**Kick-off memo: 300 mm wafer pod (FOUP)**

Chip factories need a closed, front-opening pod that carries 25 wafers of 300 mm (127 g each) between tools. An overhead hoist moves it, sometimes an operator does, and the load port opens its door. We plan 30,000 a year.

**It must fit** (mm from the wafers' axis)
- Port, SEMI E57: three round-ended pins, 12 across, at x ±115, y 80 and x 0, y -120. The hoist may set down 4 off. The port's clamp hooks in ahead of the axis and pulls down with 50 N; the underside must stay clear of the port's plate.
- Port door, SEMI E62: pod door 365 x 307, face at y 165.5. Two T keys at x ±129 turn 90° with 1.7 N m at most.
- Hoist, SEMI E47.1: plate 142 square, gripped 330 over the port's datum.
- Robot, SEMI E1.9: pitch 10 ± 0.1, first wafer 44 ± 0.5 over datum.
- Nitrogen nozzles at 80 mbar: supply x ±80, y -139; return x ±76, y 103.
- At the rear: a glass radio tag, 3.85 x 32, and a card holder.

**Targets**
- Width up to 460 mm, for the storage bay. Empty mass up to 5.5 kg.
- The top carries twice the full weight; one handhold carries all of it.
- Wafers are touched at their edges only and held with 1 to 2 N each. No bare metal near them. Whatever touches them drains its charge to the port.
- Air falls to 1% within 10 minutes, with the pod under 10 mbar. Incoming gas is free of particles.
- Wafers can be counted from outside.
- It is washed open in pure water and dried at 60 °C. Wear items are changed yearly without dismantling the body.
- Works cost under €180, without tooling.

We are a plastics moulder with a clean assembly room. Our moulds take four side slides at most, and nothing may be glued.

## Design

## What loads the pod

25 wafers weigh 3.2 kg. With an empty pod near 5 kg, the full one weighs about 8.2 kg, or 80 N. The top must carry 160 N and one handle 80 N.

The door is loaded from inside. At 10 mbar the area within its seal takes 0.001 N/mm² x 354 x 296 = 105 N. I allow 50 N for the seal and 25 x 1.25 = 31 N for holding the wafers, so the latches resist about 186 N.

A wafer's front edge lies at y 150, only 15.5 mm behind the door's face. The middle of the door must therefore be hollow towards the wafers, and the latches go to either side of it, where the keys are.

## Choices that fix the layout

| Question | Chosen | Alternative, and why it loses |
|---|---|---|
| Body | One moulding, whose core leaves through the door opening | Two halves joined near the rear: about 1.2 m of seam to keep tight |
| Shelves | Separate racks | Shelves in the clear wall: an insulator would touch the wafers |
| Port interface | Separate base plate | Grooves in the clear floor: no path for charge to the pins |
| Bolts | Two per key, up and down | One per key, sideways: 93 N on each instead of 47 N |
| Bolt drive | Eccentric track, ending at dead centre | Even spiral: a push on a bolt would try to turn the cam |

## A clear box from one core

The shell is clear polycarbonate (PC), so that wafers can be counted through a flat rear window with a tick at each slot. The wall is 3.5 mm. At 5 mm, some 0.46 m² of skin would add 0.8 kg and break the mass limit. The core's 0.6° of draft costs about 3 mm a side. Four slides form roof, floor and sides, which uses up our allowance.

Roof ribs, 2.4 mm thick and about 12 mm high, cross at four posts with M4 inserts. Each takes 40 N when the hoist plate carries 160 N.

## Standing on three pins

The base plate has three radial 90° grooves, which fix the pod at six points. Each groove ends 12 mm outside its pin's axis; less the pin's radius and the draft, that leaves over 5 mm for a bad set-down. Two shell bosses, in a round and a slotted socket, tie the shell to the grooves.

The clamp hooks over the edge of a window. Ribs 2.4 mm thick, standing 14 mm above the 3 mm plate, carry its pull to three screws.

## Wafers touched at the edge

The shelves fall inward at 1.5°, so a wafer rests on its rim. Behind it, two lands at radius 150.2 sit under ramps; above them the robot has 1.5 mm all round. The closing door brings a pair of sprung fingers to each wafer, which lift its front edge into a V and push it 0.4 mm back onto the lands.

PEEK suits these rubbing contacts, but it costs many times what PC does. The cost aim confines it to racks, cushion and the two cam springs.

## A quarter turn that stays shut

The track moves each bolt from 21.2 to 30 mm from the key's axis, a stroke of 8.8 mm. Locked, a bolt reaches 8 mm past the door's outline. Its tip has a ramp 2.8 mm deep, which draws the door onto the gasket. A leaf spring drops into a notch of the cam at either end.

At 30 N a bolt and a largest lever of 7.9 mm, two bolts need 0.5 N m. The notch adds about 0.4 N m.

## Breathing through the floor

Each of four ports is a welded cartridge with grille, filter and umbrella valve. Outlets use the same seat and valve the other way up.

An inlet filter has 0.0104 dm² open. At 25 l/min per dm² for each 2 mbar, and 68 mbar left across it, it passes 8.8 l/min. Two inlets bring about 25 l down to 1% air in 25 x 4.6 / 17.7 = 6.5 minutes. Outlet felt and valve together need about 9 mbar.

## Handles and charge

An upright grip stands on a 5 mm strap, offset 38 mm from its foot. Fingers then have 34 mm behind the thickest part of the grip. An offset of 23 mm would leave them 19 mm, where a gloved hand could jam and drop the pod. 80 N x 38 mm on a section 40 mm wide gives 18 MPa, even without help from the lug at the top.

Screws through the floor ground the racks to the base plate. A strip over the roof joins the hoist plate to the left handle, which is screwed to the base plate.

## Pieces and how they are made

All are injection moulded except the grommets, which are compression moulded.

| Piece | Material | What the process asks |
|---|---|---|
| Shell | PC | Even wall, deep draft; sprue in the rear window, milled off |
| Base plate, hoist flange | PC ESD | Wells and grooves open along the draw |
| Handles | PC ESD | Grip cored from both sides; one slide |
| Grounding strip | PC ESD | Parting follows its underside |
| Wafer supports | PEEK ESD | Tapered shelves; one slide |
| Wafer cushion, cam springs | PEEK ESD | Cam spring fills from one end: no weld line across the leaf |
| Door chassis | PC ESD | Two slides for the bolt windows |
| Door covers | PC | Wells for the screw heads |
| Cams / latch arms | PPS-GF40 / acetal | Unlike plastics where they rub |
| Gasket, umbrella valves | TPE | Parting off the sealing faces |
| Port bodies, valve seats | PC | One plastic, for an ultrasonic weld |
| Grommets | FKM | Parting off the sealing faces |

Bought: PTFE filter discs, O-rings 6 x 1.5, the tag, M4 inserts, washers and 33 stainless screws. Thread-forming screws come in two lengths, 16 mm below and 13 mm in the door.

## Order of assembly

1. Set the inserts. Stretch the O-rings over the racks' dowels, slide the racks in 2 mm high and drop them into the floor.
2. Push the handles up into their lugs. Click the tag into the base plate and screw the plate on.
3. Weld the port cartridges, fit their grommets and push them in from below.
4. Lay the grounding strip and screw on the hoist flange.
5. Build the door: gasket, cushion, arms, cams, springs, covers. Put it in unlocked, then lock it.

## Check against the brief

| Target | Verdict |
|---|---|
| Pins; 4 mm off | Met: over 5 mm |
| Clamp, 50 N | To be tested: the ledge may bend 0.9 of the 1 mm available |
| Door size and face | Met: 365 x 307, y 165.5 |
| Key torque | To be tested: about 0.9 N m calculated, 1.7 allowed. Key places and turn met: x ±129, 90° |
| Hoist plate | Met in size: 142 square at 330 |
| Twice full weight | To be tested, on the roof above all |
| Slots | Nominally 10 and 44; tolerances to be tested on first mouldings |
| Nozzle places | Met: x ±80, y -139 and x ±76, y 103 |
| Tag, card holder | Tag met: sprung barbs. Two studs with M4 inserts and two loops await the card holder, which isn't in the model yet and must leave the window's ticks in view |
| Width | Met: 448 mm, under 460 |
| Empty mass | Met: 5.00 kg, under 5.5 |
| One handhold | To be tested: 18 MPa in the strap with the pod held level; left to hang from one grip it tips, and the pull turns outward; the stress in strap and lug must first be worked out for that |
| Edge contact, no bare metal | Met: screws end in blind holes |
| 1 to 2 N a wafer | Missed: estimated 0.9 to 1.0 N in the middle of a full pod. The cushion's fingers must be stiffer, yet stay under 2 N at the ends; their thickness has to be worked out from the bow of the loaded door, then tested. The latches then carry more |
| Charge | Racks have a path, resistance to be tested. The cushion drains only where the port door's pins touch the chassis; to be tested |
| Purge | To be tested: 6.5 minutes and 9 mbar calculated; ULPA U15 discs at the inlets hold back particles |
| Counting from outside | Met: clear rear window, ticks on both sides at all 25 slots |
| Washing, 60 °C | To be tested; door and base have drains |
| Yearly changes | Met: ports pull out below; gasket and cushion pull off |
| Slides, no glue | Met: four slides on the shell, fewer elsewhere; joints are screwed, snapped, pressed or welded |
| Cost | Not costed; PC for the large pieces serves it, but the racks take over half a kilo of PEEK. The sum against €180 is due before release |

Two more weak spots stay open. The clear shell is an insulator and can hold charge; I must ask the buyer what field the wafers bear, which decides whether the shell needs a clear dissipative plastic. The gasket's lip bends by 1.6 mm, of which play, door bow and pressure may use half. How much of the rest a year's set takes has to be calculated, and the lip lengthened if too little is left.

The model that follows still lacks the card holder and the cushion's stiffer fingers, and that holds up its release.

design.py (build123d, millimetres) builds the pieces and their assembly, and ends with product, the parts list, where each made piece names the folder of its shop programs. Its other words: bodies: what moves as one, the first standing still; joins: how the copies of a body hold; joints: a tree, each at 0 in the pose drawn; after: joints that move first; holds_by: the pair that keeps a setting, or hand, or load; stops: copies that meet at the end of a range; followers: pushed along until they touch; order: each copy with the way it comes from, and how far; show: about six seconds of the product at work; comes_out: pulls right out; pushed: stays until it is moved on; bends: pressed aside as the other moves; limbs: a latch, tab or flap that bends as part of its piece; carries: the load of its use; yearly: how many are made in a year; spec: the ratings, loads, sizes and flows of such a product. Part 1 of 2:

FILE: design.py
"""Front opening pod for 25 wafers of 300 mm. The wafers' axis is Z; the door faces +Y."""
import math
from functools import cache

from build123d import *


CUT, KEEP = Mode.SUBTRACT, Mode.INTERSECT
DRAFT = 1
SLOPE = math.tan(math.radians(0.6))  # draft of the shell's deep core

# Load port (SEMI E57) and wafer slots (SEMI E1.9)
DATUM = -1  # the plane of the pins' feet; the docked pod stands clear of it
PINS = [(115, 80), (-115, 80), (0, -120)]
GROOVE_APEX = DATUM + 14.5
WAFER_R, SLOTS, PITCH, FIRST_WAFER = 150, 25, 10, DATUM + 44
LEVELS = [FIRST_WAFER + PITCH * k for k in range(SLOTS)]

# Door face (SEMI E62). Door pieces have X across, Y up and Z into the pod.
DOOR_W, DOOR_H, DOOR_R, DOOR_Y, DOOR_Z = 365, 307, 22, 165.5, DATUM + 166.5
KEY_X, KEY_SLOT, KEY_SOCKET, KEY_TURN = 129, (5.3, 14), 4.25, 90  # for a T head of 13 x 4
REGISTER, REGISTER_D, REGISTER_DEPTH = (70, 105), 9.5, 12
DOOR = Plane.XZ.offset(-DOOR_Y).shift_origin((0, DOOR_Y, DOOR_Z))

# Thread-forming screws
SCREW_D, PILOT_D, CLEAR_D, HEAD_ROOM, BOSS_D = 3.5, 2.9, 4.5, 10, 9

# Shell
WALL, HALF_W, FLOOR, ROOF, REAR, CORNER_R, EDGE_R = 3.5, 166, 22, 302, -176, 93, 10
WINDOW_X, WINDOW_Y, TICK_X = 67, -166, 63
SHOULDER = 24.5  # the gasket's seat, behind the door face
FRAME_OUTSIDE = [(0, 12.5), (3, 12.5), (3.5, 4.6, 1.5), (27.5, 3.7, 3.5), (28, -6, 1.5), (37.5, -6.4, 2), (39, -19)]  # depth, stand-off from the door's outline
FRAME_POCKET, FRAME_STEP = [(0, 1), (SHOULDER, 0.1, 1)], [(SHOULDER, -9.5), (34.5, -9.9)]
RIB_T, RIB_TOP, GRID = 2.4, 314.5, (22, 45, 69)
ARC_RIB_R, GUSSETS = 107, (146, 152)
POST, POST_D, POST_TOP, INSERT_D, INSERT_L = 45, 11, 316, 5, 8
POSTS = [(POST, POST, POST_TOP), (POST, -POST, POST_TOP), (-POST, -POST, POST_TOP), (-POST, POST, RIB_TOP)]  # the last carries the grounding strip's eye
HOLLOW_POSTS = {(0, POST): 6.5, (0, -POST): 5, (POST, 0): 5, (-POST, 0): 5}  # their bores: the wide one keys the flange
LUG_Y, LUG_Z, LUG_H = 38, 294, 14
SIDE_RIB_Y = 83
STUDS, STUD_END, GATE_END = [(-41, 129), (41, 129)], -179, -172
FORK_X, FORK_Z = 137, 289
KEEPER_Z = 292.5
BASE_SCREWS = [(s * x, y) for x, y in [(107, -137), (161, 129), (45, 96)] for s in (1, -1)] + [(0, -58)]
BASE_RESTS = [(s * x, y) for x, y in [(44, -140), (56, -141), (50, 33), (30, 113), (100, 104)] for s in (1, -1)]
BASE_PILOTS = [(45, 96), (0, -58)]  # the bosses that set the shell to the coupling grooves
PIPS = [(s * x, y) for x, y in [(41, -120), (71, -102), (41, -151)] for s in (1, -1)]
PAD_GAP, PAD_RISE = 0.4, 0.3  # round the door; the lower pads, which carry it, stand higher
DOOR_KEY_Y = 139  # a fin in the frame keeps out a door that is upside down

# Purge ports: the rear pair lets gas in, the front pair out
INLETS, OUTLETS = [(80, -139), (-80, -139)], [(76, 103), (-76, 103)]
# Socket, filter, valve seat and umbrella valve
SOCKET_R, SOCKET_TOP = 13.4, 21.5
PORT_FOOT, GRILLE_Z, PORT_BORE, FILTER_T = 7, 26, 8.5, 0.5
SEAT_TOP = GRILLE_Z - 0.9 * FILTER_T  # the seat pinches the filter's rim
SEAT_Z = (PORT_FOOT + SEAT_TOP) / 2
WELD_BAND = 0.25  # the shear joint's interference a side, which melts as the seat is driven home
SKIRT_R, SKIRT_T, SKIRT_RIM = 6.1, 0.65, 0.6

# Wafer supports
SLOT_R, SUPPORT_T, SHELF_TIP, SUPPORT_FRONT, SUPPORT_REAR = 151.5, 3, 125.5, 74, -80
SUPPORT_MID, SUPPORT_LOW = SLOT_R + SUPPORT_T / 2, FLOOR + 7
RIB_GAP = 0.15  # from its ribs to the side wall
SHELF_R = 140  # the shelves are cut back to clear the robot's blade
BACKSTOP, BACKSTOP_R = 29, WAFER_R + 0.2  # degrees behind the wafers' axis, and the radius of its lands
# Feet: x, y, and the dowel's play in the floor. An O-ring round each dowel seals its hole
FEET, FOOT_D, DOWEL_HOLE, DOWEL_L = [(151, 60, 0.5), (135, -72, 0.15)], 12.6, 6.4, 2
GROUND_SCREWS = [(s * x, y) for s in (1, -1) for x, y, _ in FEET]
RING_BORE, RING_CORD, RING_ROOM = 6, 1.5, 1.15

# Base plate
PLATE_T, DECK, POST_Z = 3, 9, 20
BASE_SEAT, HANDLE_SEAT, GROUND_SEAT = 3.3, 15.4, 18  # one length of screw serves all the wells
BASE_X, BASE_FRONT, BASE_REAR, NOTCH_X = 194, 161, -169, 116
TAG_Y, TAG_Z, TAG_D, TAG_L = -155, 5.5, 3.85, 32  # the radio tag under its hood
LOOP_X, LOOP_Y = 55, -164
CLAMP_RIB_X, CLAMP_RIB_Y, CLAMP_RIB_TOP = 39.5, 37, 17  # ribs round the window for the port's hold-down clamp
CLAMP_FRAME = [(14, 114), (CLAMP_RIB_X, 100), (CLAMP_RIB_X, 20), (5, -52.5)]
INFO_PADS = [(s * x, y) for x, y in [(30, -120), (70, -90)] for s in (1, -1)]  # left open; the fab plugs them to code the pod
LATTICE = [[(175, -67), (153, -80), (151, -114), (175, -89)], [(135, -100), (123, -110), (121, -128)],
           [(139, -110), (125, -136), (139, -128)], [(165, -33), (154, -40), (154, -59), (165, -50)],
           [(176, 13), (165, -9), (176, -5)], [(168, 19), (152, 8), (160, -1)], [(176, 74), (165, 62), (176, 48)],
           [(146, 46), (123, 16), (123, -6), (146, 14)], [(143, 2), (123, -16), (123, -58), (143, -40)]]

# Handles
HANDLE_X, HANDLE_T, HANDLE_YS, GRIP_X = 176, 5, (31, -38), 212  # fingers have 34 behind the grip
HANDLE_SCREWS = [(s * HANDLE_X, y) for y in HANDLE_YS for s in (1, -1)]
GRIP = [(154, -13, 9, 20), (185, -4, 12, 21), (220, 17, 11, 18), (255, 37, 8.5, 12)]  # z, y, half thickness, half width
GRIP_SLOTS, GRIP_PITCH = 14, 6.8
SPIGOT_IN, SPIGOT_OUT, SPIGOT_W, SPIGOT_TOP = 167.5, 188, 22, LUG_Z + LUG_H + 2  # proud of its lug for the strip's fork
STRAP = [(174, POST_Z), (174, 114, 11), (GRIP_X, 128, 14), (GRIP_X, 157)]  # middle line: x, z, bend radius
GUARD_PLAN = [(SPIGOT_IN, 21), (GRIP_X + 10, 23, 9), (GRIP_X + 10, 50, 6), (SPIGOT_IN, 68)]
GUARD_UNDER = [(SPIGOT_IN, 259), (180, 258.5, 3), (186, 253, 6), (GRIP_X, 252.5), (GRIP_X + 13, 252.8)]
GUARD_TOP = [(GRIP_X + 13, 255.5), (187.5, 256.2, 3), (181.5, 261.8, 6), (SPIGOT_IN, 262.3)]

# Grounding strip, from the hoist flange over the roof to the left handle
STRIP_Y, STRIP_W, STRIP_T, EYE_D = 51, 8, POST_TOP - RIB_TOP, 15
STRIP = [(-162, LUG_Z + LUG_H), (-95, LUG_Z + LUG_H), (-88, RIB_TOP), (-POST, RIB_TOP)]  # its underside: x, z

# Hoist flange (SEMI E47.1)
FLANGE_W, FLANGE_Z, FLANGE_T, FLANGE_RIM, FLANGE_CORNER, NOTCH = 142, DATUM + 330, 4, 7, 8, 6
FLANGE_SEAT, WASHER_T, WAVE_T = POST_TOP + 3, 0.8, 0.5
NOTCHES = {0: (-50, 0, 30), 90: (0, 30), 180: (-50, 0), 270: (0,)}  # each side's turn from the door side: places along it

# Inside the door
DOOR_T, PANEL, COVER_T, PLAY = 22, 3, 2.5, 0.2
TRAY = DOOR_T - PANEL
GASKET_INSET, GASKET_GROOVE = 5.3, 3
RECESS_X, RECESS_Y, LOBE_X, LOBE_Y = 52, 132, 93, 80
COVER_SCREWS, COVER_SEAT = [(165, 120), (165, -120), (70, 55), (20, 142.7), (20, -142.7), (KEY_X + 25, 55), (KEY_X - 25, -55)], 5.5
CAM_R, CAM_Z, CAM_T, JOURNAL_R = 38, 5.7, 3, 14
PIN_D, PIN_OUT, TRACK_R = 6, 30, 22.5  # the track is an eccentric arc, at dead centre when locked
PIN_IN = math.sqrt(TRACK_R**2 - (PIN_OUT - TRACK_R) ** 2)
STROKE = PIN_OUT - PIN_IN
STOP_R, STOP_D, STOP_CORE = 26, 7, 3.2
ARM_W, ARM_Z, ARM_T, ARM_TIP, SADDLES = 26, 9, 4, DOOR_H / 2 + 8, (-120, -55, 55, 120)
RAMP = [(ARM_TIP - PIN_OUT + y, z) for y, z in [(-5, 0), (0, 0), (0, 2.8)]]  # deeper than the cushion's whole travel
LEAF_X, LEAF_L, LEAF_T, NOSE_R = CAM_R + 2.5, 64, 1.5, 2
DETENT_W, DETENT_DEPTH = 4.2, 1.5  # the notch's floor is wider than the nose by the key's lost motion
CUSHION_Z, SPINE_T, RECESS_RIBS = PANEL + 5, 3, range(-120, 121, 30)
HOOKS, HOOK_W = (-110, -50, 10, 50, 100), 5  # unevenly spaced, so that the cushion fits one way up
HOOK = [(x, CUSHION_Z + SPINE_T + z) for x, z in [(0.3, 0), (0.55, 0.25), (0.54, 0.8), (-0.6, 2.6), (-2.7, 2.6)]]  # from under its barb, over the top
FINGER_W, FINGER_T, CROWN_R = 4.5, 1.6, 6
FINGER = [(8, 0.8), (36, 12.6), (41, 12.6)]  # the finger's back, from the spine to the end of its seat


def floor_at(y):
    return FLOOR - SLOPE * y


def roof_at(y):
    return ROOF + SLOPE * y


def side_at(y):
    return HALF_W + SLOPE * y


def door_edge(depth):
    """The door's drafted edge: its stand-off from the outline at that depth."""
    return -0.8 * depth / DOOR_T


def outline(points, plane=Plane.XY):
    """A sketch through the points; a third number rounds that corner."""
    clockwise = sum(a[0] * b[1] - a[1] * b[0] for a, b in zip(points, points[1:] + points[:1])) < 0
    with BuildSketch(plane) as sketch:
        Polygon(*[p[:2] for p in (points[::-1] if clockwise else points)], align=None)
        for p in points:
            if len(p) == 3:
                fillet(sketch.vertices().sort_by_distance((*p[:2], 0))[0], p[2])
    return sketch.sketch


def both_sides(half):
    """Closes the +X half of an outline by its mirror image."""
    return half + [(-p[0], *p[1:]) for p in reversed(half)]


def half_turn(points):
    """The points, and the same turned by 180 degrees."""
    return points + [(-p[0], -p[1], *p[2:]) for p in points]


def turned(profile):
    """A solid of revolution about Z from (radius, z) points."""
    with BuildPart() as part:
        revolve(outline(profile, Plane.XZ), Axis.Z)
    return part.part


def peg(d, root, end, draft=DRAFT):
    """A round boss or cored hole, d across at its root."""
    return turned([(0, root), (d / 2, root), (d / 2 - abs(end - root) * math.tan(math.radians(draft)), end), (0, end)])


def pilot(mouth, floor):
    """The cored hole for a thread-forming screw."""
    return peg(PILOT_D, mouth, floor, 0.5)


def drafted(plan, root, end, draft=DRAFT, blend=0):
    """A sketch drawn up or down from z = root, narrowing toward z = end, where blend rounds its edge."""
    with BuildPart() as part:
        extrude(plan, abs(end - root), taper=draft)
        if blend:
            fillet(part.edges().group_by(Axis.Z)[-1], blend)
    return Pos(Z=root) * (part.part if end > root else part.part.mirror(Plane.XY))


def pad(x, y, w, h, root, end, draft=DRAFT):
    """A drafted block or pocket about (x, y), w by h at its root."""
    return Pos(x, y) * drafted(outline(both_sides([(w / 2, -h / 2), (w / 2, h / 2)])), root, end, draft)


def slot(d, slack, way, root, end, draft=DRAFT):
    """A peg that is drawn out by slack along the way (x, y)."""
    with BuildSketch() as plan:
        if slack:
            SlotCenterToCenter(slack, d, rotation=math.degrees(math.atan2(way[1], way[0])))
        else:
            Circle(d / 2)
    return drafted(plan.sketch, root, end, draft)


def door_band(rows):
    """A solid through the door's outline, grown by each row's stand-off at its depth; a third number rounds that edge."""
    with BuildPart() as part:
        for depth, grow, *_ in rows:
            with BuildSketch(Plane.XY.offset(depth)):
                RectangleRounded(DOOR_W + 2 * grow, DOOR_H + 2 * grow, DOOR_R + grow)
        loft(ruled=True)
        for depth, _, radius in [row for row in rows if len(row) == 3]:
            fillet(part.edges().filter_by_position(Axis.Z, depth - 0.1, depth + 0.1), radius)
    return part.part


def gasket_loop(profile):
    """A section, (outward, depth), carried round the gasket's line."""
    x, y, r = DOOR_W / 2 - DOOR_R, DOOR_H / 2 - DOOR_R, DOOR_R - GASKET_INSET
    with BuildPart() as part:
        side = outline([(x + r + u, z) for u, z in profile], Plane.XZ.offset(-y))
        extrude(side, y, dir=(0, -1, 0))
        revolve(side, Axis((x, y, 0), (0, 0, 1)), 90)
        extrude(outline([(y + r + u, z) for u, z in profile], Plane.YZ), x)
        mirror(about=Plane.XZ)
        mirror(about=Plane.YZ)
    return part.part


def hull(inset):
    """The shell's box, so far under its outer skin: round rear corners and a flat window between them."""
    front, rear, window, step = DOOR_Y - 32, REAR + inset, WINDOW_Y + inset, WINDOW_X + inset

    def side_view(y, *radius):
        return outline([(front, floor_at(front) + inset), (front, roof_at(front) - inset),
                        (y, roof_at(y) - inset, *radius), (y, floor_at(y) + inset, *radius)], Plane.YZ)

    middle = outline(both_sides([(step - 1, WINDOW_Y + 20), (step + 1, WINDOW_Y - 20)]))
    with BuildPart() as pane:
        extrude(middle, 400)
        extrude(side_view(window, EDGE_R - inset), 200, both=True, mode=KEEP)
    with BuildPart() as part:
        extrude(outline(both_sides([(side_at(front) - inset, front), (side_at(rear) - inset, rear, CORNER_R - inset)])), 400)
        extrude(side_view(rear - 1), 200, both=True, mode=KEEP)
        fillet([e for e in part.edges() if e.center().Y < front - 1 and abs(e.center().Z - DOOR_Z) > 100], EDGE_R - inset)
        extrude(middle, 400, mode=CUT)
        add(pane.part)
    return part.part


@cache
def shell_room():
    """The wafer space and the door's pocket."""
    with BuildPart() as pads:
        # Pads centre the door, and rise from the frame's mouth on ramps
        add([pad(s * (DOOR_W / 2 + 1), y, 5, 14, SHOULDER, 0, 2) for s in (1, -1) for y in (-110, 110)])
        add([pad(x, s * (DOOR_H / 2 + 1), 14, 5, SHOULDER, 0, 2) for s in (1, -1) for x in (-90, 90)])
        add(Pos(0, PAD_RISE) * door_band([(0, 1.45), *[(depth, door_edge(depth) + PAD_GAP) for depth in (7, SHOULDER)]]), mode=CUT)
    with BuildPart() as part:
        add(hull(WALL))
        add([DOOR * door_band(rows) for rows in (FRAME_POCKET, FRAME_STEP)])
        add(Plane.XZ * Pos(0, DOOR_Z) * peg(7, -WINDOW_Y - WALL, -GATE_END - WALL, 3))
        # Twin ribs under the roof take the supports' fingers
        add([Plane.XZ * pad(s * FORK_X + dx, FORK_Z + 8, 3.4, 16, 160, 85, 0.6) for s in (1, -1) for dx in (-3, 3)], mode=CUT)
        # A keeper rib holds each support's upper front corner out
        add([Plane.XZ * pad(s * (SLOT_R - 0.9), KEEPER_Z + 6.3, 4.5, 16, 130, -62, 0.5) for s in (1, -1)], mode=CUT)
        add([DOOR * solid for solid in (pads.part, pad(0, DOOR_KEY_Y, 3, 7, 35, 15), pad(0, DOOR_KEY_Y + 4, 3, 4, 35, SHOULDER + 1))], mode=CUT)
    return part.part


def roof_rib(top, place):
    """An upright rib along X, from the (x, z) points of its top edge."""
    foot = ROOF - 3
    with BuildPart() as part:
        extrude(outline([(top[0][0], foot), *top, (top[-1][0], foot)], Plane.XZ), RIB_T, both=True)
        add(pad(0, 0, 400, RIB_T, foot, RIB_TOP + 1), mode=KEEP)
    return place * part.part


def roof_ribs():
    def ramped(flat, end):
        return [(-end, ROOF), (-flat, RIB_TOP), (flat, RIB_TOP), (end, ROOF)]

    inner, middle, outer = GRID
    across = {inner: ramped(80, 104), middle: [(-159, RIB_TOP, 9), (159, RIB_TOP, 9)], outer: ramped(82, 100)}
    along = {inner: ramped(62, 89), middle: ramped(72, 104),
             outer: [(WINDOW_Y - 3, ROOF + 2), (-72, RIB_TOP), (72, RIB_TOP), (100, ROOF)]}
    return ([roof_rib(top, Pos(0, s * y)) for y, top in across.items() for s in (1, -1)]
            + [roof_rib(top, Pos(s * x, 0) * Rot(Z=90)) for x, top in along.items() for s in (1, -1)])


def spigot_plan(grow, inner):
    """The D section of a handle's spigot, grown all round, from x = inner outward."""
    half, out = SPIGOT_W / 2 + grow, SPIGOT_OUT + grow
    wide = half + (out - inner) * math.tan(math.radians(DRAFT))
    return outline([(inner, LUG_Y - wide), (out, LUG_Y - half, half - 2), (out, LUG_Y + half, half - 2), (inner, LUG_Y + wide)])


def shell_side():
    """Handle lug, side rib, rear rib and the roof's low ribs on the +X side."""
    with BuildPart() as rear_rib:
        extrude(outline([(WINDOW_Y, FLOOR + 2), (REAR - 4, FLOOR + 2, 6), (REAR - 4, ROOF + 3, 12), (WINDOW_Y, ROOF + 3)], Plane.YZ), 100)
        add(Plane.XZ * pad(GRID[2] + 0.5, DOOR_Z, 3.6, 320, 160, 185), mode=KEEP)
    with BuildPart() as part:
        add(drafted(spigot_plan(3.3, 150), LUG_Z, LUG_Z + LUG_H))
        add(drafted(spigot_plan(0.5, 145), LUG_Z + LUG_H, LUG_Z), mode=CUT)
        add(pad(HALF_W - 6, LUG_Y, 2, SPIGOT_W + 5, ROOF - 2, LUG_Z + LUG_H - 1))
        add(Plane.YZ * pad(SIDE_RIB_Y, (FLOOR + ROOF) / 2, RIB_T, 256, HALF_W - 1, HALF_W + 3, 3))
        add(rear_rib.part)
        add(pad(GRID[2], WINDOW_Y + 4, 14, RIB_T, ROOF - 4, ROOF + 5))
        channel = STRIP_Y + STRIP_W / 2 + 2
        add(roof_rib([(GRID[2], RIB_TOP - 3), (159, RIB_TOP - 3, 7)], Pos(0, channel)))
        add([roof_rib([(channel, ROOF + 6), (100, ROOF)], Pos(x, 0) * Rot(Z=90)) for x in GUSSETS])
        bead = [(ARC_RIB_R + u, z) for u, z in both_sides([(1.6, ROOF - 2), (0.8, ROOF + 3)])]
        revolve(outline(bead, Plane.XZ.rotated((0, 0, -22))), Axis.Z, 44)
    return part.part


@cache
def make_shell():
    with BuildPart() as part:
        add(hull(0))
        add(DOOR * door_band(FRAME_OUTSIDE))
        split(bisect_by=Plane.XY.offset(2))
        add(roof_ribs())
        side = shell_side()
        add([side, side.mirror(Plane.YZ)])
        # Posts with threaded inserts carry the hoist flange; hollow ones take its dowels
        add([Pos(x, y) * peg(POST_D, ROOF - 2, top) for x, y, top in POSTS])
        add([Pos(x, y) * peg(INSERT_D, top, ROOF - 0.5, 0) for x, y, top in POSTS], mode=CUT)
        add([Pos(p) * peg(BOSS_D + 1.5, ROOF - 2, FLANGE_Z - 2) for p in HOLLOW_POSTS])
        add([Pos(p) * peg(bore, FLANGE_Z - 2, ROOF + 1) for p, bore in HOLLOW_POSTS.items()], mode=CUT)
        # Latch pockets: the bolts bear on their front walls. They are open right through
        pocket_y, top = DOOR_Y - ARM_Z - 4.25, DOOR_Z + DOOR_H / 2
        with Locations((KEY_X, 0), (-KEY_X, 0)):
            add(pad(0, pocket_y, 38, 16, top + 2, top + 12))
            add([pad(x, pocket_y - 9, RIB_T, 4, top + 2, top + 10) for x in (-15, 15)])
            add(pad(0, pocket_y, ARM_W + 5, 9, top + 12, top - 1), mode=CUT)
            add(pad(0, pocket_y, ARM_W + 5, 9, top - DOOR_H - 12, top - DOOR_H + 1), mode=CUT)
        # Under the floor: bosses for the base plate, sockets for the ports
        with Locations(*BASE_SCREWS, *BASE_RESTS):
            add(peg(BOSS_D, FLOOR + 3, DECK))
        add([Pos(x, y) * pilot(DECK, floor_at(y) - 0.5) for x, y in BASE_SCREWS + BASE_RESTS], mode=CUT)
        with Locations(*GROUND_SCREWS):
            add(peg(FOOT_D, FLOOR + 2, POST_Z))
            add(peg(DOWEL_HOLE, POST_Z, FLOOR + 6, 0), mode=CUT)
        add([Pos(x, y) * peg(3, FLOOR + 3, floor_at(y) - 1, 3) for x, y in PIPS])
        with Locations(*INLETS, *OUTLETS):
            add(peg(2 * SOCKET_R + 5.5, FLOOR + 3, PORT_FOOT))
            add([peg(2 * SOCKET_R, PORT_FOOT, SOCKET_TOP, 0.6), peg(21.4, SOCKET_TOP, FLOOR + 6)], mode=CUT)
        # Rear window: studs for a card holder, the gate boss, a dimple, a tick at each slot
        add([Plane.XZ * Pos(x, z) * peg(11, -WINDOW_Y - 1, -STUD_END) for x, z in STUDS])
        add([Plane.XZ * Pos(x, z) * peg(13, -WINDOW_Y - 1, -WINDOW_Y + 1.5, 3) for x, z in STUDS])
        add([Plane.XZ * Pos(x, z) * peg(INSERT_D, -STUD_END, -WINDOW_Y, 0) for x, z in STUDS], mode=CUT)
        add(Plane.XZ * Pos(0, DOOR_Z) * peg(24, -WINDOW_Y, -WINDOW_Y + 0.8, 80))
        add(Plane.XZ * Pos(0, DOOR_Z) * peg(13, -WINDOW_Y - 1, -GATE_END, 3))
        add(Plane.XZ * Pos(50, DOOR_Z) * peg(8, -WINDOW_Y, -WINDOW_Y - 0.6, 45), mode=CUT)
        add([Plane.XZ * pad(s * TICK_X, z, 5 if k % 5 == 4 else 2.5, 1, -WINDOW_Y, -WINDOW_Y - 0.4, 0)
             for k, z in enumerate(LEVELS) for s in (1, -1)], mode=CUT)
        add(shell_room(), mode=CUT)
    return part.part


def support_plan(r):
    """All that lies within r of the wafers' way in, on the +X side."""
    with BuildSketch() as sketch:
        with BuildLine():
            Polyline((0, -r), (0, 100), (r, 100), (r, 0))
            RadiusArc((r, 0), (0, -r), r)
        make_face()
    return sketch.sketch


def on_floor(x, y):
    """The floor's inner face at that place."""
    return Plane((x, y, floor_at(y) + WALL), x_dir=(1, 0, 0), z_dir=(0, SLOPE, 1))


def support_foot(x, y, play):
    """A screw boss on a sole. Its dowel stands in the floor's hole, and the O-ring is stretched over the dowel's root."""
    root, tip, sole = RING_BORE / 2 + 0.15, (DOWEL_HOLE - play) / 2, on_floor(x, y)
    with BuildPart() as part:
        with Locations((x, y)):
            add([peg(FOOT_D, SUPPORT_LOW, FLOOR), peg(BOSS_D, FLOOR, FIRST_WAFER - 2, 0)])
        split(bisect_by=sole)
        add(sole * turned([(root, -1), (root + 2, -1), (root + 2, RING_ROOM), (root, RING_ROOM)]), mode=CUT)
        add(Pos(sole.origin) * turned([(0, 1), (tip, 1), (tip, 0.4 - DOWEL_L), (tip - 0.4, -DOWEL_L), (0, -DOWEL_L)]))
    return part.part


@cache
def make_right_support():
    """It goes in raised by the length of its dowels, and drops onto them."""
    back, low, high = SLOT_R + SUPPORT_T, SUPPORT_LOW, FORK_Z - 1
    with BuildPart() as shelf:
        # The top falls inward at 1.5 degrees: a wafer lies on its very edge
        fall = math.tan(math.radians(1.5))
        revolve(outline([(SHELF_R, (SHELF_R - WAFER_R) * fall), (175, (175 - WAFER_R) * fall), (175, -3.6), (SHELF_R, -2.4)], Plane.XZ), Axis.Z)
        # Backstop: a land as high as the wafer, under a ramp that leaves the slot's full width to the robot
        with PolarLocations(BACKSTOP_R + 4, 1, -BACKSTOP):
            add(turned([(0, -1), (4, -1), (4, 0.9), (2.4, 3.5), (0, 3.5)]))
        plan = [(SHELF_TIP, SUPPORT_REAR + 0.5), (back, SUPPORT_REAR - 8), (back, SUPPORT_FRONT - 1), (SHELF_TIP, SUPPORT_FRONT - 4, 5)]
        extrude(outline(plan), 5, both=True, mode=KEEP)
        extrude(support_plan(SUPPORT_MID), 5, both=True, mode=KEEP)
    with BuildPart() as part:
        extrude(support_plan(back), FORK_Z + 7.5)
        extrude(support_plan(SLOT_R), ROOF, mode=CUT)
        with Locations(*[(0, 0, z) for z in LEVELS]):
            add(shelf.part)
        # The front corner stands up behind the shell's keeper rib
        side = [(SUPPORT_REAR, low), (SUPPORT_FRONT, low), (SUPPORT_FRONT, ROOF), (54, ROOF), (40, high), (-77.6, high), (SUPPORT_REAR, high - 2)]
        extrude(outline(side, Plane.YZ), 200, mode=KEEP)
        # A deep rib carries the backstops' thrust to the side wall
        add(Plane.YZ * pad(-76, (low + 5 + FORK_Z) / 2, SUPPORT_T, FORK_Z - low - 6, 132.8, side_at(-76) - WALL - RIB_GAP, 0.6))
        # Finger for the shell's twin ribs, ribs against the side wall, feet for the grounding screws
        extrude(outline([(FORK_X - 2.2, -69.5), (FORK_X + 2.2, -63.6), (FORK_X + 1.8, -100), (FORK_X - 1.8, -100)], Plane.XY.offset(high)), 7)
        add([Plane.YZ * pad(y, DOOR_Z, RIB_T, 240, SUPPORT_MID, side_at(y) - WALL - RIB_GAP) for y in (10, 68)])
        add([support_foot(*foot) for foot in FEET])
        add([Pos(x, y) * pilot(FLOOR, FIRST_WAFER - 4) for x, y, _ in FEET], mode=CUT)
    return part.part


def make_left_support():
    return make_right_support().mirror(Plane.YZ)


def base_plan(inset):
    """The base plate's outline, so far inside its edge."""
    x, front, rear = BASE_X - inset, BASE_FRONT - inset, BASE_REAR + inset
    return outline(both_sides([(x, front, 8 - inset / 2), (x, -91 + inset / 3), (158 - inset, -140 + inset / 2, 120),
                               (NOTCH_X + 1 - inset / 3, rear)]))


def deck(inset, top):
    """The raised lattice panel on the +X side."""
    edge = [(183 - inset, 91 - inset), (162 + inset / 2, 91 - inset), (114 + inset, 20), (114 + inset, -155 + 2 * inset),
            (153 - inset, -129 + inset / 2, 90), (183 - inset, -87 + inset / 3)]
    return drafted(outline(edge), 0, top, 3, blend=1)


def groove(pin, grow):
    """A radial 90 degree V for a coupling pin (SEMI E57), or grown by a wall, its roof."""
    r, apex = math.hypot(*pin), GROOVE_APEX + grow * math.sqrt(2)
    start, end = 0.8 * r - 10 - grow, r + 12 + grow
    with BuildPart() as part:
        extrude(outline([(-apex, 0), (apex, 0), (0, apex, 1 + grow)], Plane.YZ), 200)
        add(pad((start + end) / 2, 0, end - start, 50, 0, 20, 3), mode=KEEP)
    return Rot(Z=math.degrees(math.atan2(pin[1], pin[0]))) * part.part


def clamp_ribs():
    """A frame of ribs carries the hold-down clamp's pull to three screws; the cross rib leaves a ledge for its hook."""
    with BuildSketch() as plan:
        add(outline(both_sides(CLAMP_FRAME)))
        offset(amount=-RIB_T, mode=CUT)
        with Locations((0, CLAMP_RIB_Y)):
            Rectangle(2 * CLAMP_RIB_X, RIB_T)
    return drafted(plan.sketch, 0, CLAMP_RIB_TOP)


@cache
def base_hollows():
    """What is cored out of the base plate from below."""
    under = deck(PLATE_T, DECK - PLATE_T)
    hollows = [under, under.mirror(Plane.YZ), *[groove(pin, 0) for pin in PINS]]
    hollows += [Pos(p) * peg(HEAD_ROOM, 0, BASE_SEAT, 3) for p in BASE_SCREWS]
    hollows += [Pos(p) * peg(4, 0, DECK - PLATE_T, 3) for p in BASE_RESTS]
    hollows += [Pos(p) * peg(HEAD_ROOM, 0, HANDLE_SEAT) for p in HANDLE_SCREWS]
    hollows += [Pos(p) * peg(HEAD_ROOM, 0, GROUND_SEAT) for p in GROUND_SCREWS]
    hollows += [pad(s * LOOP_X, LOOP_Y, 16, 6, 0, 6.5, 3) for s in (1, -1)]
    return hollows + [pad(0, TAG_Y, 20, TAG_D + 0.9, 0, TAG_Z + TAG_D / 2 + PLAY, 3)]


@cache
def make_base_plate():
    with BuildPart() as part:
        # Rim along the conveyor rails; the rear ledge and the door's sill have none
        extrude(base_plan(0), DECK, taper=DRAFT)
        add(drafted(base_plan(2.5), DECK, PLATE_T, blend=1), mode=CUT)
        add([pad(0, BASE_REAR, 2 * NOTCH_X, 20, DECK, PLATE_T), pad(0, BASE_FRONT, 356, 20, DECK, PLATE_T)], mode=CUT)
        panel = deck(0, DECK)
        add([panel, panel.mirror(Plane.YZ)])
        with Locations((NOTCH_X, BASE_REAR), (-NOTCH_X, BASE_REAR)):
            add(drafted(outline(both_sides([(7.5, 0.5), (7.5, 16, 6.5)])), 0, DECK + 1))
            add(drafted(outline(both_sides([(5.2, -2), (5.2, 13.5, 4.5)])), DECK + 1, 0), mode=CUT)
        add([groove(pin, PLATE_T) for pin in PINS])
        add(clamp_ribs())
        # Cups for the shell's bosses, posts for handles and grounding screws
        with Locations(*BASE_SCREWS):
            add([peg(HEAD_ROOM + 5.5, 0, BASE_SEAT + 2.2, 3), peg(BOSS_D + 2, 0, DECK, 3)])
        with Locations(*BASE_RESTS):
            add(peg(BOSS_D + 1, 0, DECK, 3))
        # A round socket and a slotted one take two of the bosses
        for place, slack in zip(BASE_PILOTS, (0, 1)):
            way, mouth = tuple(Vector(BASE_PILOTS[0]) - Vector(BASE_PILOTS[1])), DECK + 3
            with Locations(place):
                add(peg(BOSS_D + 4, 0, mouth))
                add([slot(BOSS_D - 0.3, slack, way, mouth, DECK), slot(BOSS_D + 0.9, slack, way, mouth, mouth - 1, 40)], mode=CUT)
        with Locations(*INLETS, *OUTLETS):
            add(turned([(18, PLATE_T), (20.5, PLATE_T), (20.2, PLATE_T + 1.5), (18.3, PLATE_T + 1.5)]))
        with Locations(*HANDLE_SCREWS, *GROUND_SCREWS):
            add(peg(15.5, 0, POST_Z))
        # Rear ledge: two loops for a card holder, and the hood of the radio tag
        add([pad(s * LOOP_X, LOOP_Y, 21, 3.5, 0, DECK, 3) for s in (1, -1)])
        add(pad(0, TAG_Y, TAG_L + 5, 8, 0, DECK - 1))
        extrude(outline([(TAG_Y - 3.7, 6), (TAG_Y + 3.7, 6), (TAG_Y + 3.5, 10.5, 2.4), (TAG_Y - 3.5, 10.5, 2.4)], Plane.YZ), 9, both=True)
        add(base_hollows(), mode=CUT)
        # The tag clicks in from below, past two barbs; a slit round each leaves it on a spring arm
        window = [(2.2, 0), (1.2, 3), (1.2, 3.8), (2.2, 4.8), (2.3, 11), (-2.3, 11), (-2.1, 0)]
        slits = [[(9, 0), (10.5, 0), (10.5, 3.8), (32, 3.8), (32, 5.6), (9, 5.6)], [(15, 0.7), (32, 0.7), (32, 2.3), (15, 2.3)]]
        for s in (1, -1):
            extrude(outline([(TAG_Y + y, z) for y, z in window], Plane.YZ.offset(s * 9)), s * (TAG_L / 2 - 8.7), mode=CUT)
            add([drafted(outline([(s * x, TAG_Y + y) for x, y in slit]), DECK, 0, 0.6) for slit in slits], mode=CUT)
        with BuildSketch(mode=Mode.PRIVATE) as openings:
            add([outline([(s * x, y, 1) for x, y in opening]) for opening in LATTICE for s in (1, -1)])
            add(outline(both_sides([(30, 46, 2), (30, 99, 2), (8, 106, 2)])))  # for the port's hold-down clamp
            RectangleRounded(9, 26, 2)
            add([outline([(s * 68, -32, 2), (s * 90, -32, 2), (s * 79, -60, 2)]) for s in (1, -1)])
            with Locations((187, 7), (-187, 7)):
                Circle(2.5)
            with Locations(*INLETS, *OUTLETS):
                Circle(17)  # the grommet's flange snaps through, so that a port comes out from below
            with Locations(*INFO_PADS):
                Circle(7.5)
        add(drafted(openings.sketch, DECK, 0, 3), mode=CUT)
        with Locations(*BASE_SCREWS, *HANDLE_SCREWS, *GROUND_SCREWS):
            add(peg(CLEAR_D, 0, POST_Z, 0), mode=CUT)
    return part.part


def flange_plan(inset):
    """The notched square, so far inside its edge."""
    half, slant, edge = FLANGE_W / 2 - inset, inset * math.tan(math.radians(22.5)), []
    notch, corner = NOTCH + slant, FLANGE_W / 2 - FLANGE_CORNER - slant
    for turn, places in NOTCHES.items():
        side = [(corner, half)]
        for x in reversed(places):
            side += [(x + notch, half), (x, half - notch), (x - notch, half)]
        edge += [tuple(Vector(p).rotate(Axis.Z, turn))[:2] for p in side + [(-corner, half)]]
    return outline(edge)


@cache
def make_hoist_flange():
    """Its underside, where the hoist's fingers bear, is z = 0."""
    foot = POST_TOP - FLANGE_Z
    with BuildPart() as part:
        extrude(flange_plan(0), FLANGE_RIM, taper=DRAFT)
        chamfer(part.edges().group_by(Axis.Z)[-1], 0.8)
        add(drafted(flange_plan(3.2), FLANGE_RIM, FLANGE_T, 20), mode=CUT)
        # Sunken middle, sensing pad and two raised triangles
        add(pad(0, 0, 2 * POST + 6, 2 * POST + 6, 0, -1, 30))
        add(pad(0, 0, 2 * POST, 2 * POST, FLANGE_T, FLANGE_T - 1.5, 20), mode=CUT)
        add(pad(0, 59, 17, 10, FLANGE_T, FLANGE_RIM - 0.5, 20))
        add(pad(0, 59, 10, 4, 0, 2.5, 10), mode=CUT)
        for s in (1, -1):
            extrude(outline([(s * 67, -20), (s * 53, -36), (s * 67, -47)], Plane.XY.offset(FLANGE_T)), 2, taper=20)
            extrude(outline([(s * 64, -28), (s * 58, -36), (s * 64, -41)]), 2, taper=10, mode=CUT)
        # Centring cone
        Hole(26)
        add(turned([(0, -10), (10.5, -10), (23.5, 3), (24.5, 3), (24.7, -1), (28, -1), (28, 2.5), (27.5, FLANGE_RIM + 1, 1.5), (24, FLANGE_RIM + 1), (9.5, -6.5), (0, -6.5)]))
        with GridLocations(2 * POST, 2 * POST, 2, 2):
            add(peg(15, 0, foot))
            add([peg(HEAD_ROOM + 0.3, FLANGE_T, FLANGE_SEAT - FLANGE_Z), peg(CLEAR_D, foot, 0, 0)], mode=CUT)
        # Two unlike dowels centre it, take the pod's sway and let it on one way only
        for place, play in (((0, POST), 0.15), ((0, -POST), 0.4)):
            with Locations(place):
                add(peg(HOLLOW_POSTS[place] - play, -1, -10))
                add(peg(2.2, -10, -1), mode=CUT)
    return part.part


def strap_side(shift):
    """A face of the handle's S-shaped strap, so far outside its middle line."""
    (x0, z0), (x1, z1, r1), (x2, z2, r2), (x3, z3) = STRAP
    drop = shift * math.tan(math.atan2(x2 - x1, z2 - z1) / 2)
    return [(x0 + shift, z0), (x1 + shift, z1 - drop, r1 - shift), (x2 + shift, z2 - drop, r2 + shift), (x3 + shift, z3)]


def spigot_hollow():
    return drafted(spigot_plan(-3, SPIGOT_IN - 1), 250, RIB_TOP, 0)


@cache
def make_right_handle():
    (low, low_y, *_), (high, high_y, *_) = GRIP[0], GRIP[-1]
    with BuildPart() as slots:
        # Cored from both sides down to a web; a spine crosses the outer slots
        for s in (1, -1):
            for z in [low + 7.5 + GRIP_PITCH * k for k in range(GRIP_SLOTS)]:
                web, out = GRIP_X + s * 1.7, GRIP_X + s * 14
                extrude(outline([(web, z - 1.5), (out, z - 2), (out, z + 2), (web, z + 1.5)], Plane.XZ), 80, both=True)
        extrude(outline([(low_y - 11, low), (low_y - 6.5, low), (high_y - 3.5, high), (high_y - 8, high)], Plane.YZ.offset(GRIP_X)), 15, taper=DRAFT, mode=CUT)
    with BuildPart() as grip:
        for z, y, thick, wide in GRIP:
            with BuildSketch(Plane.XY.offset(z)), Locations((GRIP_X, y)):
                Ellipse(thick, wide)
        loft()
        extrude(outline([(GRIP_X - 15, low + 3), (GRIP_X, low + 2), (GRIP_X + 15, low + 3), (GRIP_X + 15, high - 1), (GRIP_X - 15, high - 1)], Plane.XZ), 80, both=True, mode=KEEP)
        add(slots.part, mode=CUT)
    with BuildPart() as guard:
        add(drafted(spigot_plan(0, SPIGOT_IN), 250, SPIGOT_TOP, 0))
        extrude(outline([(160, 260), (180, 260), (194, 249), (160, 249)], Plane.XZ), 80, both=True, mode=CUT)
        extrude(outline(GUARD_UNDER + GUARD_TOP, Plane.XZ), 80, both=True)
        extrude(outline(GUARD_PLAN), RIB_TOP, mode=KEEP)
        add(spigot_hollow(), mode=CUT)
    with BuildPart() as part:
        # Forked foot and strap
        extrude(outline(strap_side(HANDLE_T / 2) + strap_side(-HANDLE_T / 2)[::-1], Plane.XZ), 80, both=True)
        fork = [(46, 10), (46, 65, 150), (32, 108), (13, 116, 6), (12, 138, 30), (3, 160), (-29, 160), (-27, 114),
                (-53, 70, 100), (-53, 10), (-27, 10), (-25, 60, 20), (17, 60, 20), (20, 10)]
        extrude(outline(fork, Plane.YZ.offset(170)), 47, taper=DRAFT, mode=KEEP)
        for y in (-17, 8):
            extrude(outline([(175, 103), (185, 107, 6), (186, 118.5), (177, 114.5)], Plane.XZ.offset(-y)), 1.3, both=True)
        add([grip.part, guard.part])
        # Domed bosses, cored from below and from behind
        with Locations(*[(HANDLE_X, y, POST_Z) for y in HANDLE_YS]):
            add(turned([(0, 0), (9, 0), (9, 30, 8.5), (0, 30)]))
            add([turned([(3.5, 0), (7, 0), (6.8, 12.5), (3.7, 12.5)]), pilot(0, 12), Plane.YZ * Pos(0, 20.5) * peg(12, -10, 5)], mode=CUT)
    return part.part


def make_left_handle():
    return make_right_handle().mirror(Plane.YZ)


@cache
def make_grounding_strip():
    """Its eye is clamped under a boss of the hoist flange; each jaw of its fork is drawn 0.3 into the wall of the handle's spigot."""
    top = [(x - 0.6 * (0 < k < 3), z + STRIP_T) for k, (x, z) in enumerate(STRIP)]
    with BuildPart() as part:
        extrude(outline(STRIP + top[::-1], Plane.XZ.offset(-STRIP_Y)), STRIP_W / 2, both=True)
        add(pad(-POST - 11, STRIP_Y, STRIP_T, STRIP_W - 1, POST_TOP, FLANGE_Z))
        with Locations((-POST, POST)):
            add(peg(EYE_D, RIB_TOP, POST_TOP, 0))
            add(peg(CLEAR_D, RIB_TOP, POST_TOP, 0), mode=CUT)
        fork = both_sides([(3.6, -2), (3.6, 14), (2.1, 14), (1.2, 13), (1.2, 12), (2.1, 11), (2.1, 0, 1)])
        extrude(outline(fork, Plane((STRIP[0][0], LUG_Y + SPIGOT_W / 2 - 1.3, LUG_Z + LUG_H), x_dir=(0, 1, 0))), STRIP_T)
    return part.part


def recess_plan(grow):
    """The door's middle panel: the cushion's recess, with a lobe at each registration pin."""
    x, y, g = RECESS_X + grow, RECESS_Y + grow, grow
    return outline(half_turn([(x, -y, 6 + g), (x, LOBE_Y - g, 10 - g), (LOBE_X + g, LOBE_Y - g, 6 + g), (LOBE_X + g, y, 6 + g)]))


def bolt_window():
    """Gasket and cushion push its rear wall onto the bolt, so its play lies in front."""
    return Plane.XZ * pad(0, ARM_Z + ARM_T / 2 - 0.15, ARM_W + 0.8, ARM_T + 0.5, DOOR_H / 2, DOOR_H / 2 - 4)


@cache
def make_door_chassis():
    """A tray with two latch bays; its floor is unbroken inside the gasket."""
    ledge = TRAY - 2.5
    with BuildPart() as fittings:
        # One latch bay: ribs with the arms' saddles and a drain, the cam's bearing and stops, seats for its spring, bosses for the cover
        for y in SADDLES:
            add(pad((RECESS_X + 181) / 2, y, 181 - RECESS_X, RIB_T, TRAY, COVER_T))
            add([pad(KEY_X, y, ARM_W + 0.8, 6, COVER_T, ARM_Z + ARM_T + PLAY), pad(178, y, 10, 6, COVER_T, ARM_Z)], mode=CUT)
        with Locations((KEY_X, 0)):
            add(peg(2 * JOURNAL_R + 5, TRAY, TRAY - 5))
            add(peg(2 * (JOURNAL_R + PLAY), TRAY - 5, TRAY), mode=CUT)
            stop = KEY_TURN / 2 + 2 * math.degrees(math.asin((STOP_D - 0.1) / 2 / STOP_R))
            for s in (1, -1):
                with PolarLocations(STOP_R, 2, s * stop):
                    add(peg(STOP_D, TRAY, TRAY - 5, 0.6))
                    add(peg(STOP_CORE, TRAY - 5, TRAY), mode=CUT)
        for s in (1, -1):
            add(pad(KEY_X - LEAF_X, s * LEAF_L / 2, 6, 6, TRAY, TRAY - 8))
        add(pad(KEY_X - LEAF_X + 0.1, 0, LEAF_T + 0.4, LEAF_L + 0.8, TRAY - 8, TRAY, 0.6), mode=CUT)
        with Locations(*COVER_SCREWS):
            add(peg(BOSS_D - 1, TRAY, COVER_T))
            add(peg(HEAD_ROOM + 4, COVER_T, COVER_SEAT), mode=CUT)
            add(pilot(COVER_SEAT, TRAY), mode=CUT)
        add(pad(0, 142, RIB_T, 18, TRAY, COVER_T))
    with BuildPart() as recess:
        # Cross ribs stiffen the middle panel, and hold the cushion off it for washing
        add(drafted(recess_plan(0.3), DOOR_T, PANEL, blend=1.5))
        add([pad(0, y, 2 * LOBE_X + 9, 1.8, PANEL - 1, CUSHION_Z) for y in RECESS_RIBS], mode=CUT)
    with BuildPart() as hook:
        extrude(outline([(-2.8, PANEL), (0.37, PANEL), *HOOK], Plane.XZ), HOOK_W, both=True)
        add(pad(0, 0, 10, HOOK_W + 0.1, PANEL, TRAY, 0.6), mode=KEEP)
    with BuildPart() as part:
        add(door_band([(0, 0), (DOOR_T - 2, door_edge(DOOR_T - 2)), (DOOR_T, door_edge(DOOR_T) - 1)]))
        add([door_band([(0, -PANEL), (ledge, -PANEL - 0.6)]), door_band([(ledge, -9.2), (TRAY, -9.4, 1)])], mode=CUT)
        half = GASKET_GROOVE / 2
        add(gasket_loop([(-half, TRAY), (half, TRAY), (half, DOOR_T), (-half, DOOR_T)]), mode=CUT)
        with PolarLocations(0, 2):
            add(fittings.part)
        add(drafted(recess_plan(PANEL + 0.3), TRAY, 0))
        # A pocket above the recess takes the frame's fin
        add(pad(0, DOOR_KEY_Y + 1, 11.5, 13, TRAY, COVER_T))
        add([recess.part, pad(0, DOOR_KEY_Y - 2, 7, 14.5, DOOR_T, COVER_T + PANEL)], mode=CUT)
        add([Pos(0, y) * hook.part for y in HOOKS])
        # Blind hole and slot, with lead-ins, for the port door's registration pins (SEMI E62)
        for s, slack in ((1, 0), (-1, 3)):
            with Locations((s * REGISTER[0], s * REGISTER[1])):
                add(slot(REGISTER_D + 5, slack, REGISTER, PANEL, PANEL + REGISTER_DEPTH, 0.6))
                add([slot(REGISTER_D, slack, REGISTER, 0, REGISTER_DEPTH, 0.6), slot(REGISTER_D + 1.6, slack, REGISTER, 0, 1, 45)], mode=CUT)
        add([Pos(x, 0) * Rot(Z=a) * bolt_window() for x in (KEY_X, -KEY_X) for a in (0, 180)], mode=CUT)
    return part.part


@cache
def make_door_cover():
    """Closes one latch bay, and holds its cam, arms and spring down."""
    with BuildPart() as part:
        with BuildSketch():
            inset = PANEL + 0.5
            RectangleRounded(DOOR_W - 2 * inset, DOOR_H - 2 * inset, DOOR_R - inset)
            add(recess_plan(inset), mode=CUT)
            split(bisect_by=Plane.YZ.offset(0.3))
            with Locations((KEY_X, 0)):
                Rectangle(*KEY_SLOT, mode=CUT)  # for the T key (SEMI E62)
            with Locations(*[(x, s * (DOOR_H / 2 - inset)) for x in (104, 154) for s in (1, -1)]):
                SlotOverall(12, 5, mode=CUT)  # wash water drains here
        extrude(amount=COVER_T)
        add([pad(KEY_X, y, ARM_W - 2, 1.6, COVER_T, ARM_Z - PLAY) for y in SADDLES])
        with Locations(*COVER_SCREWS):
            add(peg(HEAD_ROOM + 2.5, COVER_T, COVER_SEAT, 3))
            add([peg(HEAD_ROOM - 2, 0, COVER_SEAT - 2.2, 3), peg(CLEAR_D - 0.5, 0, COVER_SEAT, 0)], mode=CUT)
    return part.part


@cache
def make_cam():
    """Drawn half way through its quarter turn. The disc's front is z = 0."""
    front, back = COVER_T + PLAY - CAM_Z, TRAY - PLAY - CAM_Z
    with BuildPart() as part:
        with BuildSketch():
            Circle(CAM_R)
            with BuildLine(mode=Mode.PRIVATE) as track:
                CenterArc((0, PIN_OUT - TRACK_R), TRACK_R, -22, 114)
            with PolarLocations(0, 2, KEY_TURN / 2):
                SlotArc(track.edge(), PIN_D + 0.3, mode=CUT)
            # Detent notches with 45 degree flanks, a quarter turn apart
            with PolarLocations(0, 4, KEY_TURN / 2):
                add(outline(both_sides([(DETENT_W / 2, CAM_R - DETENT_DEPTH, 1), (DETENT_W / 2 + 3, CAM_R - DETENT_DEPTH + 3)])), mode=CUT)
        extrude(amount=CAM_T)
        r = JOURNAL_R
        add(turned([(r - 2, front), (r, front), (r + 0.1, 0), (r + 0.1, CAM_T), (r - 0.1, back), (r - 1.9, back), (r - 2.1, CAM_T), (r - 2.1, 0)]))
        with PolarLocations(STOP_R, 2):
            add(peg(STOP_D, CAM_T, back - 0.5, 0.6))
            add(peg(STOP_CORE, back - 0.5, CAM_T), mode=CUT)
        # The socket grips the key's head with under 2 degrees of lost motion; it has a lead-in, and room for the stem
        w, h = KEY_SOCKET, KEY_SLOT[1]
        with PolarLocations(0, 1, KEY_TURN / 2):
            add([pad(0, 0, w + 5, h + 4.5, 0, front), pad(0, 0, w + 5, h + 4.5, CAM_T, 7)])
            add([pad(0, 0, w, h, front, 7, -0.5), peg(KEY_SLOT[0] + 0.4, 7, front, 0.5), pad(0, 0, w + 1.6, h + 1.6, front, front + 1, 42)], mode=CUT)
    return part.part


@cache
def make_latch_arm():
    """The follower pin stands at the origin; the face that bears in the frame is z = 0."""
    tip, half = ARM_TIP - PIN_OUT, ARM_W / 2
    with BuildPart() as part:
        extrude(outline(both_sides([(6, -5, 3), (half, 12), (half, tip, 3)])), ARM_T, taper=DRAFT)
        # The ramp draws the door onto its gasket
        extrude(outline(RAMP, Plane.YZ), half, both=True, mode=CUT)
        add([pad(x, tip / 2 - 2, 8, tip - 36, ARM_T, 2, 3) for x in (-5.5, 5.5)], mode=CUT)
        end = CAM_Z - ARM_Z
        add(turned([(0, 0), (PIN_D / 2, 0), (PIN_D / 2, end + 0.4), (PIN_D / 2 - 0.4, end), (0, end)]))
        add(peg(2.5, ARM_T, -1.5), mode=CUT)
    return part.part


@cache
def make_cam_spring():
    """A leaf, seated at both ends, whose nose points along +Z into the cam's notches."""
    reach = LEAF_X - CAM_R + DETENT_DEPTH + 0.9  # drawn 0.9 into the notch's floor: 0.5 of play and 0.4 of preload
    with BuildPart() as part:
        Box(TRAY - COVER_T - 2 * PLAY, LEAF_L, LEAF_T)
        extrude(outline(both_sides([(NOSE_R + 0.3, 0), (NOSE_R, reach, NOSE_R - 0.1)]), Plane.YZ), 8, both=True)
        add(pad(0, 0, 17, 2 * LEAF_L, -LEAF_T, 6, 8), mode=KEEP)
    return part.part


GASKET_TIP = (2.7, SHOULDER + 1.6)  # the lip is drawn free; the shoulder bends it over by 1.6 of the gasket's 7.1, with about 50 N


@cache
def make_gasket():
    bead, (u, z) = GASKET_GROOVE * 1.12 / 2, GASKET_TIP
    return gasket_loop([(-1, TRAY), (1, TRAY), (bead, TRAY + 1), (bead, TRAY + 1.6), (1.2, TRAY + 2.2), (1.2, DOOR_T), (0.2, DOOR_T + 0.4),
                        (u, z), (u - 1, z), (-1.2, DOOR_T + 0.4), (-1.2, TRAY + 2.2), (-bead, TRAY + 1.6), (-bead, TRAY + 1)])


@cache
def make_wafer_cushion():
    """A spine with a pair of spring fingers for each wafer; their crowned V seats reach 2.5 past its edge."""
    (x0, z0), (x1, z1), (x2, _) = FINGER
    with BuildPart() as seat:
        spool = turned([(0, -4), (CROWN_R + 3, -4), (CROWN_R + 3, -3), (CROWN_R, 0), (CROWN_R + 3, 3), (CROWN_R + 3, 4), (0, 4)])
        add(Pos(x2 - 1, 0, z1 + 2.6 - CROWN_R) * Rot(X=90) * spool)
        add(pad((x1 + x2) / 2, 0, x2 - x1, 7.6, z1, z1 + 6), mode=KEEP)
    with BuildPart() as finger:
        back = [(x0 - 1, z0), (x0, z0), (x1, z1), (x1 + 1, z1)]
        extrude(outline(back + [(x, z + FINGER_T) for x, z in back[::-1]], Plane.XZ), FINGER_W / 2, both=True)
        add(seat.part)
        mirror(about=Plane.YZ)
    with BuildPart() as part:
        rows = [z + 0.9 - DOOR_Z for z in LEVELS]  # the V lifts a wafer's front edge by 0.5
        with BuildSketch():
            with Locations((0, rows[SLOTS // 2])):
                RectangleRounded(2 * x0, SLOTS * PITCH + 4, 2)
            # A spring tongue in each window clicks under a hook of the door; the middle window sets the height
            for y in HOOKS:
                end = HOOK_W / 2 + (0.1 if y == HOOKS[2] else 0.5)
                window = [(-2.75, -end), (3, -end), (3, 12), (1.8, 12), (1.8, -1.4), (0.28, -1.4), (0.28, 12), (-0.9, 12), (-0.9, end), (-2.75, end)]
                add(Pos(0, y) * outline(window), mode=CUT)
        extrude(amount=SPINE_T)
        with Locations(*[(0, y) for y in rows]):
            add(finger.part)
    return part.part


@cache
def make_port_body():
    """A cup with a cross grille; the valve seat is welded into it by ultrasound, hard against the filter's rim, with the horn on the cup's shoulder. The cartridge is changed whole."""
    top, r, guide = GRILLE_Z + 1.2, PORT_BORE, PORT_BORE + WELD_BAND + 0.05  # the mouth guides the seat's band onto the joint's step
    with BuildPart() as part:
        add(turned([(guide + 0.1, PORT_FOOT), (11.6, PORT_FOOT), (11.4, SOCKET_TOP), (10.5, SOCKET_TOP), (10.4, top), (8.3, top),
                    (7.4, GRILLE_Z + 0.5), (7.4, GRILLE_Z), (r - 0.15, GRILLE_Z), (r, SEAT_Z), (guide, SEAT_Z - 0.3)]))
        add([pad(0, 0, w, h, GRILLE_Z, top, 3) for w, h in ((18, 1.6), (1.6, 18))])
    return part.part


@cache
def make_valve_seat():
    """A spool that is the same both ways up: the umbrella's side sets the way of the flow."""
    r, h = PORT_BORE, SEAT_TOP - SEAT_Z  # its middle band, drawn as moulded, makes a shear joint past the step in the port body's bore
    with BuildPart() as part:
        add(turned([(1.5, 0), (r + WELD_BAND, 0), (r + WELD_BAND, 1), (r, 1), (r - 0.2, h), (6.8, h), (6.7, 1), (1.5, 1)]))
        add(pad(r + WELD_BAND, 0, 0.7 + 2 * WELD_BAND, 10, h, 0, 0.6), mode=CUT)  # a flat keeps the gate's mark off the bore
        mirror(about=Plane.XY)
        with PolarLocations(3.9, 6):
            Hole(1.3)
    return part.part


@cache
def make_umbrella_valve():
    """Of 35 Shore A. Its skirt is drawn free, 0.4 into the seat, and lifts at about 3 mbar."""
    stem = [(0, -4), (1, -4), (1.9, -1.6), (1.9, -1), (1.5, -1), (1.5, 1), (2, 1)]
    return turned(stem + [(2.1, 1.3), (SKIRT_R, SKIRT_RIM), (SKIRT_R, SKIRT_RIM + SKIRT_T), (2.1, 1.3 + SKIRT_T), (0, 1.3 + SKIRT_T)])

@cache
def make_grommet():
    """The nose takes the load port's nozzle; the sleeve's bead is squeezed between socket and port body, and the flange snaps in over the base plate."""
    flange = [(17.5, PLATE_T), (17.5, PLATE_T + 1), (16, PORT_FOOT)]
    sleeve = [(SOCKET_R + u, z) for u, z in [(0, PORT_FOOT), (0, 12.5), (0.2, 13.5), (0.2, 14.5), (-0.7, 18)]] + [(11.3, 18), (11.5, PORT_FOOT)]
    plug = [(7.2, PORT_FOOT), (7.2, PORT_FOOT + 1.5), (6.5, PORT_FOOT + 2.5), (3.5, PORT_FOOT + 2.5)]  # seals in the valve seat
    return turned([(4, 0.5), (12.3, 0.5), (12.5, PLATE_T), *flange, *sleeve, *plug, (3.5, PLATE_T)])


def make_filter():
    return peg(2 * PORT_BORE - 0.5, 0, FILTER_T, 0)


def make_o_ring():
    return Torus((RING_BORE + RING_CORD) / 2, RING_CORD / 2)


def make_radio_tag():
    return turned([(0, -TAG_L / 2), (TAG_D / 2, -TAG_L / 2, 1.5), (TAG_D / 2, TAG_L / 2, 1.5), (0, TAG_L / 2)])


def make_screw(length):
    r = SCREW_D / 2
    return turned([(0, -length), (0.35, -length), (r, 2.8 - length), (r, 0), (3.3, 0), (3.3, 1.7), (2.25, 2.9), (0, 2.9)])
